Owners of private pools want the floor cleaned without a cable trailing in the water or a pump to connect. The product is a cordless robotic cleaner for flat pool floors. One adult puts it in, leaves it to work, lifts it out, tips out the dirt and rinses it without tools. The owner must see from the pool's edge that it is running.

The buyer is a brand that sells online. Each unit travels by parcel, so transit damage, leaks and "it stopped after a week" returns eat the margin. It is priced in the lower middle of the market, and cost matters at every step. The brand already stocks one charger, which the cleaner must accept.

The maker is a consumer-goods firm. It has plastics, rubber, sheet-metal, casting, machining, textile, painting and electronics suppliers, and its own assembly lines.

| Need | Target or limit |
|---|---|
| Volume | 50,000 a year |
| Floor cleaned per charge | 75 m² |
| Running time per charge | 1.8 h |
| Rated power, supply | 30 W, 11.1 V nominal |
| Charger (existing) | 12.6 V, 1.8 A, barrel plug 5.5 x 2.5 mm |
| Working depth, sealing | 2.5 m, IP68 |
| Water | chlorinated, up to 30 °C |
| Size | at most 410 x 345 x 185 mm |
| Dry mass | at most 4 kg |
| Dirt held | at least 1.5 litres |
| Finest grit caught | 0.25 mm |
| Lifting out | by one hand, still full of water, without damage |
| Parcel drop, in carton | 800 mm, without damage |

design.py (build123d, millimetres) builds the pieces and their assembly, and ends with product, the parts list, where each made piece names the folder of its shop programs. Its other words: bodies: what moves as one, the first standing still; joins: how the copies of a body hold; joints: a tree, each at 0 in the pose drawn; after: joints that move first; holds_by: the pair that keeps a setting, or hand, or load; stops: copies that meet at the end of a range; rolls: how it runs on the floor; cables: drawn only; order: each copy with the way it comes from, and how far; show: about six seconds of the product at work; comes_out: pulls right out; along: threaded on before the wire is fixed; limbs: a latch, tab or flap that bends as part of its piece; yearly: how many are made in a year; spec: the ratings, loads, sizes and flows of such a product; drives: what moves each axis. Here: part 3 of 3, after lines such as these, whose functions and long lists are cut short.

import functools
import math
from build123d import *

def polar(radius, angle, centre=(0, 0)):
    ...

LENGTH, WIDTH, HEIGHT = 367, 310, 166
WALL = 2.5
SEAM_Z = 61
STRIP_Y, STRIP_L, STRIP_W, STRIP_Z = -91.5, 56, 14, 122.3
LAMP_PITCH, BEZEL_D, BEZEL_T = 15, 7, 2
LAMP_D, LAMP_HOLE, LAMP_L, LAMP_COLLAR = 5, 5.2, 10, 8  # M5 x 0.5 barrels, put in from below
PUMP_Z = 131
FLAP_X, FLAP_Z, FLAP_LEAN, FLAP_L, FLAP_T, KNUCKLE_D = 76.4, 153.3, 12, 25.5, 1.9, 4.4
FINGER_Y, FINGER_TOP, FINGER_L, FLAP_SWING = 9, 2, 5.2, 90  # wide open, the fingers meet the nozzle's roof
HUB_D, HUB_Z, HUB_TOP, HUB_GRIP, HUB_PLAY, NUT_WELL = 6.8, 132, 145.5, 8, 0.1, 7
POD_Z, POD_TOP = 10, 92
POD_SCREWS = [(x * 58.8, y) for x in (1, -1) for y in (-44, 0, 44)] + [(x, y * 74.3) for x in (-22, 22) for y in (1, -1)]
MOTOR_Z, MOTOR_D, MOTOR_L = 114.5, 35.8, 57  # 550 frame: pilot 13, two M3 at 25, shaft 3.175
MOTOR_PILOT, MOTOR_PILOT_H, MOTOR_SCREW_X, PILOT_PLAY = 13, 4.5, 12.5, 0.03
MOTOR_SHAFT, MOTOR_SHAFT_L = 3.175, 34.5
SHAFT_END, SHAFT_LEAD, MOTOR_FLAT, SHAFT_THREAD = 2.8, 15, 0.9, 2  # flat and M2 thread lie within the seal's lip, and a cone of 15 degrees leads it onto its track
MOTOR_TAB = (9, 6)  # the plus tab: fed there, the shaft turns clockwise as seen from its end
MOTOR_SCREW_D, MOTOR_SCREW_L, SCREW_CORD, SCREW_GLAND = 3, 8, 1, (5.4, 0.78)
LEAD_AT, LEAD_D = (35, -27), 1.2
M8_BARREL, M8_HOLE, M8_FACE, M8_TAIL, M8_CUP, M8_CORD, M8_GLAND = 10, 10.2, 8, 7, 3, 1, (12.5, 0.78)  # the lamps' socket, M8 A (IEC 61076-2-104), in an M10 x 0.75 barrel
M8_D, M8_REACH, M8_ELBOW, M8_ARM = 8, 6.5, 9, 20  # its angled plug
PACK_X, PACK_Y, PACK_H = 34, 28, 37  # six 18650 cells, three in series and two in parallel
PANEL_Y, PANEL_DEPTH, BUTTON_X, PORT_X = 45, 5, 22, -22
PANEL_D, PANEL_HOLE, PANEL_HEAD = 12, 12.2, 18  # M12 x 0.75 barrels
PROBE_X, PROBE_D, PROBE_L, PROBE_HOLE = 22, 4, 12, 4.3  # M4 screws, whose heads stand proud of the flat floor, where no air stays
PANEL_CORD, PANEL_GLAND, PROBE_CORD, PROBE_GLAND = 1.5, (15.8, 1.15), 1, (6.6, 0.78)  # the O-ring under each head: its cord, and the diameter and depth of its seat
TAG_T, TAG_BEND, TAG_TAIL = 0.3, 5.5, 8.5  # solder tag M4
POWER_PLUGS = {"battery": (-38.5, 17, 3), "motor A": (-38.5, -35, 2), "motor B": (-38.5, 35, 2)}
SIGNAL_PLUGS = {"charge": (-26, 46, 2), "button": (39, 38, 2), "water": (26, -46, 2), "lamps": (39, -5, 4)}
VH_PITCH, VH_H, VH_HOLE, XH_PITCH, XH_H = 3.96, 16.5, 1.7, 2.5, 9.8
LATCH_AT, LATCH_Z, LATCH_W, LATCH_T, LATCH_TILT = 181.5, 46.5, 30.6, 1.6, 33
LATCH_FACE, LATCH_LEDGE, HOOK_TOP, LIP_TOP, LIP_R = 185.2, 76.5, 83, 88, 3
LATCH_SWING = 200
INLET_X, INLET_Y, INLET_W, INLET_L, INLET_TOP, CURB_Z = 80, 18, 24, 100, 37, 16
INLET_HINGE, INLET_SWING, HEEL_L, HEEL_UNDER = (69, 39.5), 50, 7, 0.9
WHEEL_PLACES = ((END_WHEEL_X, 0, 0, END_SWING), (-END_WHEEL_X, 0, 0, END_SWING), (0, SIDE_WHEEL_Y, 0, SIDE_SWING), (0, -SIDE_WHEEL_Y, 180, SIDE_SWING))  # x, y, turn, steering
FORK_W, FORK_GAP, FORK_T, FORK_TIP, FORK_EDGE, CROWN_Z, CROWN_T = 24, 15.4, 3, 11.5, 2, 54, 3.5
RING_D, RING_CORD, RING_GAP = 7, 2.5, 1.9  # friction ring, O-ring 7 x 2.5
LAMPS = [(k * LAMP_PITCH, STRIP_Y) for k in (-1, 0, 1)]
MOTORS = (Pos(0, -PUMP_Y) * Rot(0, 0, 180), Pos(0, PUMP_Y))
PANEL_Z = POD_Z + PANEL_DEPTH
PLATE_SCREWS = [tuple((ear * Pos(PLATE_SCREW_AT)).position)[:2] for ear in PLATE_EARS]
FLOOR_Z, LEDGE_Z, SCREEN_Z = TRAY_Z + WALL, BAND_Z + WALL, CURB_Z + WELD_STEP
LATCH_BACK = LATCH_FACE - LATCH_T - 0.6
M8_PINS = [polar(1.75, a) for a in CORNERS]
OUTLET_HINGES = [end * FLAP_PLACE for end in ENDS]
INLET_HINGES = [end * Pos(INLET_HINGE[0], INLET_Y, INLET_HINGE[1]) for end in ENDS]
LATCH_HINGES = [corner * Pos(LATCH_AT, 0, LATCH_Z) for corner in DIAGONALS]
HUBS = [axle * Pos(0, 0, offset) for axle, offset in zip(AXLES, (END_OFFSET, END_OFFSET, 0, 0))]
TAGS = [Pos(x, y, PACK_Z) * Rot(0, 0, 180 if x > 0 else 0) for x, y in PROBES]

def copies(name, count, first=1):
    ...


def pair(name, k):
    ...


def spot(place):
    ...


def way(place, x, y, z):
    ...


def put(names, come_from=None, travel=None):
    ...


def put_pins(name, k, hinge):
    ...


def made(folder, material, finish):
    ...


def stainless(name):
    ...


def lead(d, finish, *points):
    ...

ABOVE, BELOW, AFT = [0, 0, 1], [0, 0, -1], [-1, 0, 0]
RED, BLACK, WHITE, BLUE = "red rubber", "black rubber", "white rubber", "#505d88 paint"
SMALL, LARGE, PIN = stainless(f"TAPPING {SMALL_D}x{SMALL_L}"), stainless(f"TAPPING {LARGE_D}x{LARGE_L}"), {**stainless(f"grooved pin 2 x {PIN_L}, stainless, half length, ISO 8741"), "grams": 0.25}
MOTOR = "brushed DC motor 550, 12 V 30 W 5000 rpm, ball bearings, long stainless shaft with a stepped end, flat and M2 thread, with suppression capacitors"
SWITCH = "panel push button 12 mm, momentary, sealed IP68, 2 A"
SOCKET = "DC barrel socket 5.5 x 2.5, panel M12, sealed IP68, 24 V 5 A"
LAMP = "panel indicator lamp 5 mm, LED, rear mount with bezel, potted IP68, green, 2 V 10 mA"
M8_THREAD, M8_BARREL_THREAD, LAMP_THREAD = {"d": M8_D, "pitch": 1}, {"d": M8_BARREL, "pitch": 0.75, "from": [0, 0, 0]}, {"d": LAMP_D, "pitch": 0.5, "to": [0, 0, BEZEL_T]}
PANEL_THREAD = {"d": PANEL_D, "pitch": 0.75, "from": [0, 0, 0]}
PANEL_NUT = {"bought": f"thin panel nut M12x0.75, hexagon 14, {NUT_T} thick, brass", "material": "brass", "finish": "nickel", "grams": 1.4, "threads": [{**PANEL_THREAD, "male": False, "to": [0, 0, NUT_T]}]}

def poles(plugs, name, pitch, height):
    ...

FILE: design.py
def folded(start, pole, y, turns, finish):
    """A signal lead of some 200 mm from the tub to the board, folded twice beside the motors: the lid lies beside the tub while it is plugged."""
    (first, second), bend, z = turns, 4.6, 41
    out = math.copysign(1, first - second)
    on, back = (out, 0, 0), (-out, 0, 0)
    return lead(1.4, finish, (start, ABOVE), ((first - out * bend, y, z), on), ((first, y, z + bend), ABOVE), ((first - out * bend, y, z + 2 * bend), back),
                ((second + out * bend, y, z + 2 * bend), back), ((second, y, z + 3 * bend), ABOVE), ((second + out * bend, y, z + 4 * bend), on), ((pole[0] - out * 14, y, z + 4 * bend), on), (pole, ABOVE))

def wiring():
    leads, tab_z = [], MOTOR_Z - MOTOR_L - 5
    # minus, plus and thermistor of the pack: some 160 mm, folded once along the tub's wall
    for k, (pole, d, finish) in enumerate(zip(poles(POWER_PLUGS, "battery", VH_PITCH, VH_H), (2, 2, LEAD_D), (BLACK, RED, WHITE))):
        x, y, z, bend = -43.3, -42, 43.5, 10.5 - 2.2 * k
        leads.append(lead(d, finish, ((-PACK_X, 15, z - bend), AFT), ((x, 6, z - bend), (0, -1, 0)), ((x, y, z - bend), (0, -1, 0)), ((x, y - bend, z), ABOVE),
                          ((x, y, z + bend), (0, 1, 0)), ((x, pole[1] - 12, z + bend), (0, 1, 0)), (pole, ABOVE)))
    # each motor's plus tab goes to the outer pole of its plug, which is VM
    for name, motor in zip(("motor A", "motor B"), MOTORS):
        inner, outer = sorted(poles(POWER_PLUGS, name, VH_PITCH, VH_H), key=lambda pole: abs(pole[1]))
        for side, pole, finish in ((1, outer, RED), (-1, inner, BLACK)):
            x, y, _ = spot(motor * Pos(side * MOTOR_TAB[0], MOTOR_TAB[1]))
            low = 42 if x > 0 else 46
            leads.append(lead(2, finish, ((x, y, tab_z), BELOW), ((x - 10, pole[1], low), AFT), ((-28, pole[1], low), AFT), (pole, ABOVE)))
    for name, x, depth, lanes in (("charge", PORT_X, 18.5, (50.5, 52.7)), ("button", BUTTON_X, 20.5, (55, 57.2))):
        for pole, tag, y, finish in zip(poles(SIGNAL_PLUGS, name, XH_PITCH, XH_H), (2.5, -2.5), lanes, (BLACK, RED)):
            leads.append(folded((x + tag, PANEL_Y, PANEL_Z + depth), pole, y, (math.copysign(41, x), math.copysign(38, -x)), finish))
    for pole, tag, turns, y, finish in zip(poles(SIGNAL_PLUGS, "water", XH_PITCH, XH_H), TAGS[::-1], ((38, -24), (38, -36)), (-54, -51), (BLACK, RED)):
        leads.append(folded(spot(tag * Pos(TAG_BEND, 0, TAG_TAIL + TAG_T / 2)), pole, y, turns, finish))
    # the lamps: from the board to their socket, and outside the pod from its plug to each lamp
    for (dx, dy), pole, finish in zip(sorted(M8_PINS, key=lambda pin: -round(pin[1], 2)), poles(SIGNAL_PLUGS, "lamps", XH_PITCH, XH_H), (BLACK, BLACK, BLACK, RED)):
        cup = (LEAD_AT[0] + dx, LEAD_AT[1] + dy)
        leads.append(lead(LEAD_D, finish, ((*cup, POD_TOP - M8_TAIL - M8_CUP), BELOW), ((*cup, 68), BELOW), (((cup[0] + pole[0]) / 2, (cup[1] + pole[1]) / 2, 58 + dy + dx / 2), (0, 1, 0)), (pole, ABOVE)))
    for k, (x, y) in enumerate((x + side * 1.2, y) for x, y in LAMPS for side in (-1, 1)):
        dx, dz = polar(1.4, (200, 140, 260, 80, 320, 20)[k])
        z = POD_TOP + M8_FACE + M8_ELBOW + dz
        leads.append(lead(LEAD_D, (RED, BLACK)[k % 2], ((LEAD_AT[0] + dx, LEAD_AT[1] - M8_ARM, z), (0, -1, 0)), ((LEAD_AT[0] + 10 + dx, -70, z - 2), (0, -1, 0)),
                          ((30, -83 - dx, z - 4), AFT), ((x + 8, y, z - 5), AFT), ((x, y, STRIP_Z - LAMP_L), ABOVE)))
    return leads


SHOW_RUN = 300
FOUR, TWO = (1, 2, 3, 4), (1, 2)
SIDES = dict(zip(TWO, "AB"))
FORK_COPIES, AXLE_COPIES = (copies(f"End {name}", 2) + copies(f"Side {name}", 2) for name in ("fork", "axle"))
SPACER_COPIES = (["Wheel spacer-1"], ["Wheel spacer-2"], [], [])
HOOK_ROOT, HOOK_BEND = (LATCH_BACK - LATCH_AT + LATCH_T / 2, 0, 19), 10
BOARD_PLUGS = ["Battery plug-1", *copies("Power plug", 2), *copies("Signal plug", 3), "Lamp plug-1"]
LATCHES_OPEN = {f"latch {k}": 100 for k in FOUR}

product = {
    "name": "Cordless robotic pool cleaner",
    "yearly": 50000,
    "pieces": {
        "Tray": made("tray", "ABS", "black plastic"),
        "Ballast": made("ballast", "mild steel S235", "zinc steel"),
        "Ballast cover": made("ballast_cover", "ABS", "black plastic"),
        "Scraper": made("scraper", "TPE", "black rubber"),
        "Inlet duct": made("inlet_duct", "ABS", "black plastic"),
        "Inlet flap": made("inlet_flap", "ABS", "black plastic"),
        "Drain valve": made("drain_valve", "silicone", "black rubber"),
        "Drain screen": made("drain_screen", "ABS", "black plastic"),
        "Drain mesh": made("drain_mesh", "fabric", "white fabric"),  # woven polyester monofilament
        "End fork": made("end_fork", "acetal (POM)", "black plastic"),
        "Side fork": made("side_fork", "acetal (POM)", "black plastic"),
        "Stem cap": made("stem_cap", "acetal (POM)", "black plastic"),
        "End axle": made("end_axle", "acetal (POM)", "black plastic"),
        "Side axle": made("side_axle", "acetal (POM)", "black plastic"),
        "Wheel spacer": made("wheel_spacer", "ABS", "black plastic"),
        "Wheel half": made("wheel_half", "ABS", "black plastic"),
        "Latch": made("latch", "ABS", "black plastic"),
        "Filter frame": made("filter_frame", "PP", "black plastic"),
        "Filter mesh": made("filter_mesh", "fabric", "white fabric"),  # woven polyester monofilament
        "Top shell": made("top_shell", "ABS", BLUE),
        "End cover": made("end_cover", "ABS", BLUE),
        "Handle": made("handle", "ABS", "#232326 plastic"),
        "Handle liner": made("handle_liner", "ABS", "#232326 plastic"),
        "Pod tub": made("pod_tub", "ABS", "black plastic"),
        "Pod lid": made("pod_lid", "ABS", "black plastic"),
        "Pod gasket": made("pod_gasket", "silicone", "white rubber"),
        "Plate gasket": made("plate_gasket", "silicone", "white rubber"),
        "Port cap": made("port_cap", "silicone", "red rubber"),
        "Battery strap": made("battery_strap", "ABS", "black plastic"),
        "Battery pad": made("battery_pad", "foam", "black foam"),
        "Motor plate": made("motor_plate", "aluminium A380", "black paint"),
        "Control board": made("control_board", "FR4", "green plastic"),
        "Pump plate": made("pump_plate", "ABS", "#151517 plastic"),
        "Impeller": made("impeller", "PP-GF30", "#9a9a9c plastic"),
        "Dome": made("dome", "PC", "#58585a smoked clear"),
        "Outlet flap": made("outlet_flap", "ABS", "black plastic"),
        "Motor": {"bought": MOTOR, "material": "steel", "finish": "zinc steel", "grams": 230,
                  "threads": [{"male": False, "d": MOTOR_SCREW_D, "pitch": 0.5, "from": [x, 0, 0], "to": [x, 0, -4.5]} for x in (MOTOR_SCREW_X, -MOTOR_SCREW_X)]},
        "Motor shaft": {"bought": MOTOR, "material": "stainless steel 316", "finish": "stainless steel", "grams": 6,
                        "threads": [{"male": True, "d": SHAFT_THREAD, "pitch": 0.4, "from": [0, 0, HUB_TOP - MOTOR_Z], "to": [0, 0, MOTOR_SHAFT_L]}]},
        "Impeller nut": stainless(f"ISO10511 M{SHAFT_THREAD}"),
        "Shaft seal": {"bought": "rotary shaft seal 3.175 x 10 x 4, sprung lip, FKM", "material": "rubber FKM", "finish": "black rubber", "grams": 0.5},
        "Battery pack": {"bought": "lithium-ion battery pack 11.1 V 6 Ah, 3S2P 18650, with protection board and thermistor", "material": "PVC", "finish": "blue plastic", "grams": 310},
        "Power switch": {"bought": SWITCH, "material": "PA6", "finish": "black plastic", "grams": 4, "threads": [{**PANEL_THREAD, "male": True, "to": [0, 0, 12]}]},
        "Power button": {"bought": SWITCH, "material": "PA6", "finish": "red plastic", "grams": 0.5},
        "Switch nut": PANEL_NUT,
        "Charging socket": {"bought": SOCKET, "material": "PA6", "finish": "black plastic", "grams": 4, "threads": [{**PANEL_THREAD, "male": True, "to": [0, 0, 12]}]},
        "Socket nut": PANEL_NUT,
        "Lamp": {"bought": LAMP, "material": "PA6", "finish": "black plastic", "grams": 0.8, "threads": [{**LAMP_THREAD, "male": True, "from": [0, 0, -WALL]}]},
        "Lamp nut": {"bought": f"slotted round panel nut M{LAMP_D}x0.5, {BEZEL_D} wide, {BEZEL_T} thick, black", "material": "PA6", "finish": "black plastic", "grams": 0.05, "threads": [{**LAMP_THREAD, "male": False, "from": [0, 0, 0]}]},
        "Lamp lens": {"bought": LAMP, "material": "PC", "finish": "green clear", "grams": 0.1},
        "Lamp socket": {"bought": "circular connector M8 A, 4 pins, panel, rear mount, sealed IP68, 30 V 3 A", "material": "PA6", "finish": "black plastic", "grams": 2.5,
                        "threads": [{**M8_BARREL_THREAD, "male": True, "to": [0, 0, M8_FACE]}, {**M8_THREAD, "male": False, "from": [0, 0, M8_FACE], "to": [0, 0, M8_FACE - M8_REACH - 0.5]}]},
        "Lamp socket nut": {**stainless(f"thin panel nut M{M8_BARREL}x0.75, hexagon 12, 2 thick, stainless"), "grams": 0.7, "threads": [{**M8_BARREL_THREAD, "male": False, "to": [0, 0, 2]}]},
        "Harness plug": {"bought": "circular cable plug M8 A, 4 pins, angled, overmoulded, sealed IP68, 30 V 3 A", "material": "PA6", "finish": "black plastic", "grams": 3,
                         "threads": [{**M8_THREAD, "male": True, "from": [0, 0, 0], "to": [0, 0, -M8_REACH]}]},
        "Battery plug": {"bought": "JST VH header with keyed plug, 3 poles, 10 A", "material": "PA6", "finish": "white plastic", "grams": 2.2},
        "Power plug": {"bought": "JST VH header with keyed plug, 2 poles, 10 A", "material": "PA6", "finish": "white plastic", "grams": 1.5},
        "Signal plug": {"bought": "JST XH header with keyed plug, 2 poles, 3 A", "material": "PA6", "finish": "white plastic", "grams": 0.5},
        "Lamp plug": {"bought": "JST XH header with keyed plug, 4 poles, 3 A", "material": "PA6", "finish": "white plastic", "grams": 0.9},
        "Friction ring": {"bought": f"ORING {RING_D}x{RING_CORD}", "material": "rubber EPDM"},
        "Panel seal": {"bought": f"ORING {PANEL_D}x{PANEL_CORD}", "material": "rubber EPDM"},
        "Probe seal": {"bought": f"ORING {PROBE_D}x{PROBE_CORD}", "material": "rubber EPDM"},
        "Screw seal": {"bought": f"ORING {MOTOR_SCREW_D}x{SCREW_CORD}", "material": "rubber EPDM"},
        "Lamp socket seal": {"bought": f"ORING {M8_BARREL}x{M8_CORD}", "material": "rubber EPDM"},
        "Water probe": stainless(f"ISO7045 M{PROBE_D}x{PROBE_L}"),
        "Probe nut": stainless(f"ISO10511 M{PROBE_D}"),
        "Probe tag": {"bought": "solder tag M4, tail bent up 90 deg", "material": "brass, tinned", "finish": "tinned", "grams": 0.15},
        "Locking motor screw": {**stainless(f"flanged button head screw M{MOTOR_SCREW_D}x{MOTOR_SCREW_L}, stainless, with a nylon patch on its thread"), "grams": 0.6,
                                "threads": [{"male": True, "d": MOTOR_SCREW_D, "pitch": 0.5, "from": [0, 0, 0], "to": [0, 0, -MOTOR_SCREW_L]}]},
        **{f"{use} washer": stainless("large washer ISO7093 M3, 9 x 0.8") for use in ("Duct", "Tether")},
        **{f"{use} screw": SMALL for use in ("Duct", "Cover", "Strap", "Tether", "Board")},
        **{f"{use} screw": LARGE for use in ("Stem", "Handle", "Pod", "Plate", "Hanger", "Dome")},
        **{f"{use} pin": PIN for use in ("Inlet", "Outlet", "Latch")},
    },
    "bodies": {
        "tray": ["Tray-1"],
        "top": [*(f"{name}-1" for name in ("Top shell", "Pod tub", "Pod gasket", "Pod lid", "Battery pack", "Battery pad", "Battery strap", "Power switch", "Switch nut", "Charging socket", "Socket nut", "Port cap",
                                           "Tether washer", "Tether screw", "Motor plate", "Plate gasket", "Lamp socket", "Lamp socket seal", "Lamp socket nut", "Harness plug", "Control board", "Battery plug", "Lamp plug", "Pump plate", "Dome")),
                *(copy for name in ("End cover", "Handle", "Handle liner", "Strap screw", "Panel seal", "Probe seal", "Water probe", "Probe tag", "Probe nut", "Motor", "Shaft seal", "Power plug") for copy in copies(name, 2)),
                *(copy for name in ("Lamp", "Lamp lens", "Lamp nut", "Signal plug") for copy in copies(name, 3)),
                *(copy for use in ("Handle", "Hanger", "Locking motor", "Board", "Dome") for copy in copies(f"{use} screw", 4)),
                *copies("Screw seal", 4), *copies("Cover screw", 8), *copies("Plate screw", len(PLATE_SCREWS)), *copies("Pod screw", len(POD_SCREWS))],
        "button": ["Power button-1"],
        **{f"rotor {SIDES[k]}": [f"Motor shaft-{k}", f"Impeller-{k}", f"Impeller nut-{k}"] for k in TWO},
        **{f"outlet flap {SIDES[k]}": [f"Outlet flap-{k}", *pair("Outlet pin", k)] for k in TWO},
        **{f"inlet flap {SIDES[k]}": [f"Inlet flap-{k}", *pair("Inlet pin", k)] for k in TWO},
        **{f"latch {k}": [f"Latch-{k}", *pair("Latch pin", k)] for k in FOUR},
        **{f"fork {k}": [fork, axle, *spacer, *(f"{name}-{k}" for name in ("Friction ring", "Stem cap", "Stem screw"))] for k, fork, axle, spacer in zip(FOUR, FORK_COPIES, AXLE_COPIES, SPACER_COPIES)},
        **{f"wheel {k}": pair("Wheel half", k) for k in FOUR},
    },
    # The welds are ultrasonic, and their pieces are drawn as welded, without the ridge that melts away
    "joins": [
        *([f"Ballast cover-{k}", "Tray-1", "weld"] for k in FOUR),
        *([f"{name}-{k}", "Tray-1", "snap"] for name in ("Scraper", "Drain valve") for k in TWO),
        *([axle, fork, "snap"] for axle, fork in zip(AXLE_COPIES, FORK_COPIES)),
        *([*pair("Wheel half", k), "weld"] for k in FOUR),
        *([copy, f"Latch-{k}", "press"] for k in FOUR for copy in pair("Latch pin", k)),
        *([copy, f"{use} flap-{k}", "press"] for use in ("Inlet", "Outlet") for k in TWO for copy in pair(f"{use} pin", k)),
        *([f"Drain screen-{k}", *join] for k in TWO for join in ((f"Drain mesh-{k}", "overmould"), ("Tray-1", "weld"))),
        ["Filter frame-1", "Filter mesh-1", "overmould"],
        ["Filter frame-1", "Tray-1", "rests"],
        *([f"Friction ring-{k}", fork, "press"] for k, fork in zip(FOUR, FORK_COPIES)),
        ["Battery pad-1", "Battery pack-1", "glue"],
        *([f"Handle liner-{k}", f"Handle-{k}", "weld"] for k in TWO),
        *([copy, "Motor plate-1", "press"] for copy in copies("Shaft seal", 2)),
        ["Port cap-1", "Charging socket-1", "press"],
        *([copy, "Control board-1", "solder"] for copy in BOARD_PLUGS),  # only the header is soldered, and the plug pulls out of it
    ],
    "joints": [
        *({"name": f"latch {k}", "type": "hinge", "on": "tray", "moves": f"latch {k}", "at": spot(hinge), "axis": way(hinge, 0, 1, 0), "range": [0, LATCH_SWING], "after": {f"hook {k}": HOOK_BEND},
           "holds_by": "hand"} for k, hinge in zip(FOUR, LATCH_HINGES)),  # shut, its hook holds it behind the shell's bead; open, it hangs free
        {"name": "open", "type": "slide", "on": "tray", "moves": "top", "at": [0, 0, SEAM_Z], "axis": ABOVE, "range": [0, 80], "after": LATCHES_OPEN, "comes_out": True, "holds_by": "hand"},
        *({"name": f"impeller {SIDES[k]}", "type": "hinge", "on": "top", "moves": f"rotor {SIDES[k]}", "at": spot(place * Pos(0, 0, MOTOR_Z)), "axis": BELOW} for k, place in zip(TWO, MOTORS)),
        *({"name": f"outlet flap {SIDES[k]}", "type": "hinge", "on": "top", "moves": f"outlet flap {SIDES[k]}", "at": spot(hinge), "axis": way(hinge, 0, -1, 0), "range": [0, FLAP_SWING], "holds_by": "load"} for k, hinge in zip(TWO, OUTLET_HINGES)),
        *({"name": f"inlet flap {SIDES[k]}", "type": "hinge", "on": "tray", "moves": f"inlet flap {SIDES[k]}", "at": spot(hinge), "axis": way(hinge, 0, -1, 0), "range": [0, INLET_SWING], "holds_by": "load"} for k, hinge in zip(TWO, INLET_HINGES)),
        *({"name": f"steer {k}", "type": "hinge", "on": "tray", "moves": f"fork {k}", "at": [x, y, CROWN_Z], "axis": ABOVE, "range": [-swing, swing], "holds_by": [f"Friction ring-{k}", "Tray-1"]}
          for k, (x, y, _, swing) in zip(FOUR, WHEEL_PLACES)),
        *({"name": f"wheel {k}", "type": "hinge", "on": f"fork {k}", "moves": f"wheel {k}", "at": spot(hub), "axis": way(hub, 0, 0, 1)} for k, hub in zip(FOUR, HUBS)),
        {"name": "power button", "type": "slide", "on": "top", "moves": "button", "at": [BUTTON_X, PANEL_Y, PANEL_Z], "axis": ABOVE, "range": [0, 1.5]},
    ],
    "limbs": [{"name": f"hook {k}", "of": f"Latch-{k}", "box": [[-10, -LATCH_W, HOOK_ROOT[2]], [5, LATCH_W, LIP_TOP - LATCH_Z + 1]], "at": spot(hinge * Pos(HOOK_ROOT)), "axis": way(hinge, 0, 1, 0), "range": [0, HOOK_BEND]}
              for k, hinge in zip(FOUR, LATCH_HINGES)],
    "stops": [
        *({"joint": f"outlet flap {SIDES[k]}", "at": end, "between": [f"Outlet flap-{k}", seat]} for k in TWO for end, seat in ((0, "Pump plate-1"), (FLAP_SWING, "Dome-1"))),
        *({"joint": f"inlet flap {SIDES[k]}", "at": end, "between": [f"Inlet flap-{k}", f"Inlet duct-{k}"]} for k in TWO for end in (0, INLET_SWING)),
        *({"joint": f"steer {k}", "at": end, "between": [fork, "Tray-1"]} for k, fork, (*_, swing) in zip(FOUR, FORK_COPIES, WHEEL_PLACES) for end in (-swing, swing)),
        {"joint": "open", "at": 0, "between": ["Top shell-1", "Tray-1"]},
    ],
    # Each impeller sits directly on its motor's shaft: 4500 rpm in air, 3200 rpm at the rated torque, where it moves some 90 litres a minute.
    # One runs at a time, and its jet of 3 N drives the robot the other way.
    "drives": [{"joint": f"impeller {SIDES[k]}", "by": [f"Motor-{k}", f"Motor shaft-{k}"], "rated": 0.045, "peak": 0.15, "speed": 27000} for k in TWO],
    # The jet, high up, presses the leading end wheel down and relieves the other. With one end wheel set askew the robot runs out on a curve and comes back straight, on a new line each time.
    "rolls": {"along": [1, 0, 0], "wheels": [[f"wheel {k}", *pair("Wheel half", k)] for k in FOUR]},
    # Rails: VM, 11.1 V from the pack (plug J1, with its thermistor) through the slow 4 A fuse, 2.7 A running, 7 A at the start; +3.3 V from the regulator U1, 30 mA, fed by the pack or the charger.
    # Motor A: low-side switch Q1, plug J2. Motor B: Q2, plug J3. Both return through the shunt, from which the controller finds a stall or a clogged filter.
    # Walls: the accelerometer U4 feels the nose strike (about 1 g from 0.2 m/s) or climb a cove, and the controller changes motors; at the end of a run it parks there.
    # Charging socket: 12.6 V, 1.8 A, plug J4, through the resettable fuse F2 and the switch Q3 and Q4, which blocks both ways until the controller has found 12 to 13 V and the pack at 0 to 45 deg C;
    # it opens again when the pack is full. The motors stay off while the socket is live.
    # Power button: plug J5; it starts and stops the motors. Water probes: plug J6; the motors stay off in air. Three lamps: 6 mA each from +3.3 V, switched by Q6 to Q8, plug J7, through the sealed socket in the lid.
    # The controller's firmware, which does all this, is loaded through test pads and is no part of this design
    "cables": wiring(),
    "order": [
        put("Tray-1"),
        put(copies("Ballast", 4), ABOVE, 70), put(copies("Ballast cover", 4), ABOVE, 70), put(copies("Scraper", 2), BELOW, 20), put(copies("Drain valve", 2), BELOW, 20),
        # Screens and filter frame are not put on their meshes but moulded round them
        *(step for k in TWO for step in ({"group": f"screen {k}", "steps": [put(f"Drain mesh-{k}"), put(f"Drain screen-{k}", ABOVE, 10)]}, put(f"@screen {k}", ABOVE, 70))),
        *(step for k, hinge in zip(TWO, INLET_HINGES) for step in (
            {"group": f"inlet {k}", "steps": [put(f"Inlet duct-{k}"), put(f"Inlet flap-{k}", ABOVE, 15), *put_pins("Inlet pin", k, hinge)]}, put(f"@inlet {k}", ABOVE, 70))),
        put(copies("Duct washer", 2), ABOVE, 60), put(copies("Duct screw", 2), ABOVE, 70),
        *(step for k, hub, fork, axle, spacers in zip(FOUR, HUBS, FORK_COPIES, AXLE_COPIES, SPACER_COPIES) for step in (
            {"group": f"wheel {k}", "steps": [put(pair("Wheel half", k)[0]), put(pair("Wheel half", k)[1], way(hub, 0, 0, -1), 10)]},
            {"group": f"castor {k}", "steps": [put(fork), *(put(part, BELOW, 45) for part in (f"@wheel {k}", *spacers)), put(axle, way(hub, 0, 0, 1), 50)]}, put(f"@castor {k}", BELOW, 70))),
        put(copies("Friction ring", 4), ABOVE, 10), put(copies("Stem cap", 4), ABOVE, 10), put(copies("Stem screw", 4), ABOVE, 20),
        {"group": "filter", "steps": [put("Filter mesh-1"), put("Filter frame-1", ABOVE, 20)]}, put("@filter", ABOVE, 40),
        # The seals go in first; each shaft then enters its seal from the dry side, thin end first.
        {"group": "drive", "steps": [put("Motor plate-1"), put(copies("Shaft seal", 2), BELOW, 15), *(put([f"Motor-{k}", f"Motor shaft-{k}"], BELOW, 40) for k in TWO),
                                     put(copies("Screw seal", 4), ABOVE, 40), put(copies("Locking motor screw", 4), ABOVE, 45)]},
        {"group": "board", "steps": [put("Control board-1"), put(BOARD_PLUGS, BELOW, 10)]},
        {"group": "lid", "steps": [put("Pod lid-1"), put("Lamp socket seal-1", BELOW, 20), put("Lamp socket-1", BELOW, 25), put("Lamp socket nut-1", ABOVE, 25), put("Plate gasket-1", ABOVE, 10),
                                   put("@drive", ABOVE, 70), put(copies("Plate screw", len(PLATE_SCREWS)), ABOVE, 50), put("@board", BELOW, 35), put(copies("Board screw", 4), BELOW, 40)]},
        {"group": "tub", "steps": [put("Pod tub-1"), put(copies("Panel seal", 2) + copies("Probe seal", 2), BELOW, 15), put(["Power switch-1", "Power button-1"], BELOW, 30), put("Charging socket-1", BELOW, 30), put(["Switch nut-1", "Socket nut-1"], ABOVE, 80),
                                   put("Port cap-1", BELOW, 15), put("Tether washer-1", BELOW, 10), put("Tether screw-1", BELOW, 20),
                                   put(copies("Water probe", 2), BELOW, 25), put(copies("Probe tag", 2), ABOVE, 80), put(copies("Probe nut", 2), ABOVE, 80),
                                   put("Battery pack-1", ABOVE, 85), put("Battery pad-1", ABOVE, 50), put("Battery strap-1", ABOVE, 75), put(copies("Strap screw", 2), ABOVE, 80),
                                   put("Pod gasket-1", ABOVE, 10)]},
        # The pod is plugged, shut and tested for leaks on the bench, with its lamps on it, before it goes into the shell.
        {"group": "pod", "steps": [put("@tub"), put("@lid", ABOVE, 60), put(copies("Pod screw", len(POD_SCREWS)), BELOW, 95), put("Harness plug-1", ABOVE, 30)]},
        *({"group": f"handle {k}", "steps": [put(f"Handle-{k}"), put(f"Handle liner-{k}", BELOW, 60)]} for k in TWO),
        {"group": "dome", "steps": [put("Dome-1"), *(step for k, hinge in zip(TWO, OUTLET_HINGES) for step in (put(f"Outlet flap-{k}", way(hinge, 1, 0, 0), 20), *put_pins("Outlet pin", k, hinge)))]},
        {"group": "top", "steps": [put("Top shell-1"), put(copies("End cover", 2), ABOVE, 70), put(copies("Cover screw", 8), BELOW, 55), *(put(f"@handle {k}", ABOVE, 35) for k in TWO), put(copies("Handle screw", 4), BELOW, 70),
                                   put("@pod", BELOW, 95), put(copies("Hanger screw", 4), ABOVE, 55), *(put([f"Lamp-{k}", f"Lamp lens-{k}"], BELOW, 70) for k in (1, 2, 3)), put(copies("Lamp nut", 3), ABOVE, 45),
                                   put("Pump plate-1", ABOVE, 45), put(copies("Impeller", 2), ABOVE, 30), put(copies("Impeller nut", 2), ABOVE, 20), put("@dome", ABOVE, 35), put(copies("Dome screw", 4), ABOVE, 50)]},
        put("@top", ABOVE, 80),
        *(step for k, hinge in zip(FOUR, LATCH_HINGES) for step in (put(f"Latch-{k}", way(hinge, 0.8, 0, 0.6), 25), *put_pins("Latch pin", k, hinge))),
    ],
    "show": [
        {"move": {"power button": 1.5}, "seconds": 0.15},
        {"move": {"power button": 0}, "light": True, "seconds": 0.15},
        {"move": {"impeller A": 360, "outlet flap A": 75, "inlet flap A": 45, "inlet flap B": 45}, "seconds": 0.6},
        {"move": {"impeller A": 2520, "roll": -SHOW_RUN}, "seconds": 1.8, "steady": True},
        {"move": {"outlet flap A": 0, "impeller B": 360, "outlet flap B": 75}, "seconds": 0.7},
        {"move": {"impeller B": 2520, "roll": 0}, "seconds": 1.8, "steady": True},
        {"move": {"outlet flap B": 0, "inlet flap A": 0, "inlet flap B": 0, **{f"hook {k}": HOOK_BEND for k in FOUR}}, "seconds": 0.4},
        {"move": {**LATCHES_OPEN, "steer 1": 20}, "seconds": 0.5},
        {"move": {"open": 80}, "seconds": 1},
    ],
    "spec": {"size": [LENGTH, WIDTH, HEIGHT], "grams": 3500, "volts": 11.1, "watts": 30, "ip": 68, "run_hours": 1.8, "depth_m": 2.5, "rpm": 3200,
             "flows": [{"of": "water", "bar": 0.2, "in": [side * INLET_X, side * INLET_Y, FLOOR_Z], "out": [side * (FLAP_X - 4), 0, PUMP_Z + 10], "open": {f"inlet flap {name}": INLET_SWING}, "bore": 6} for side, name in ((1, "A"), (-1, "B"))]},
}
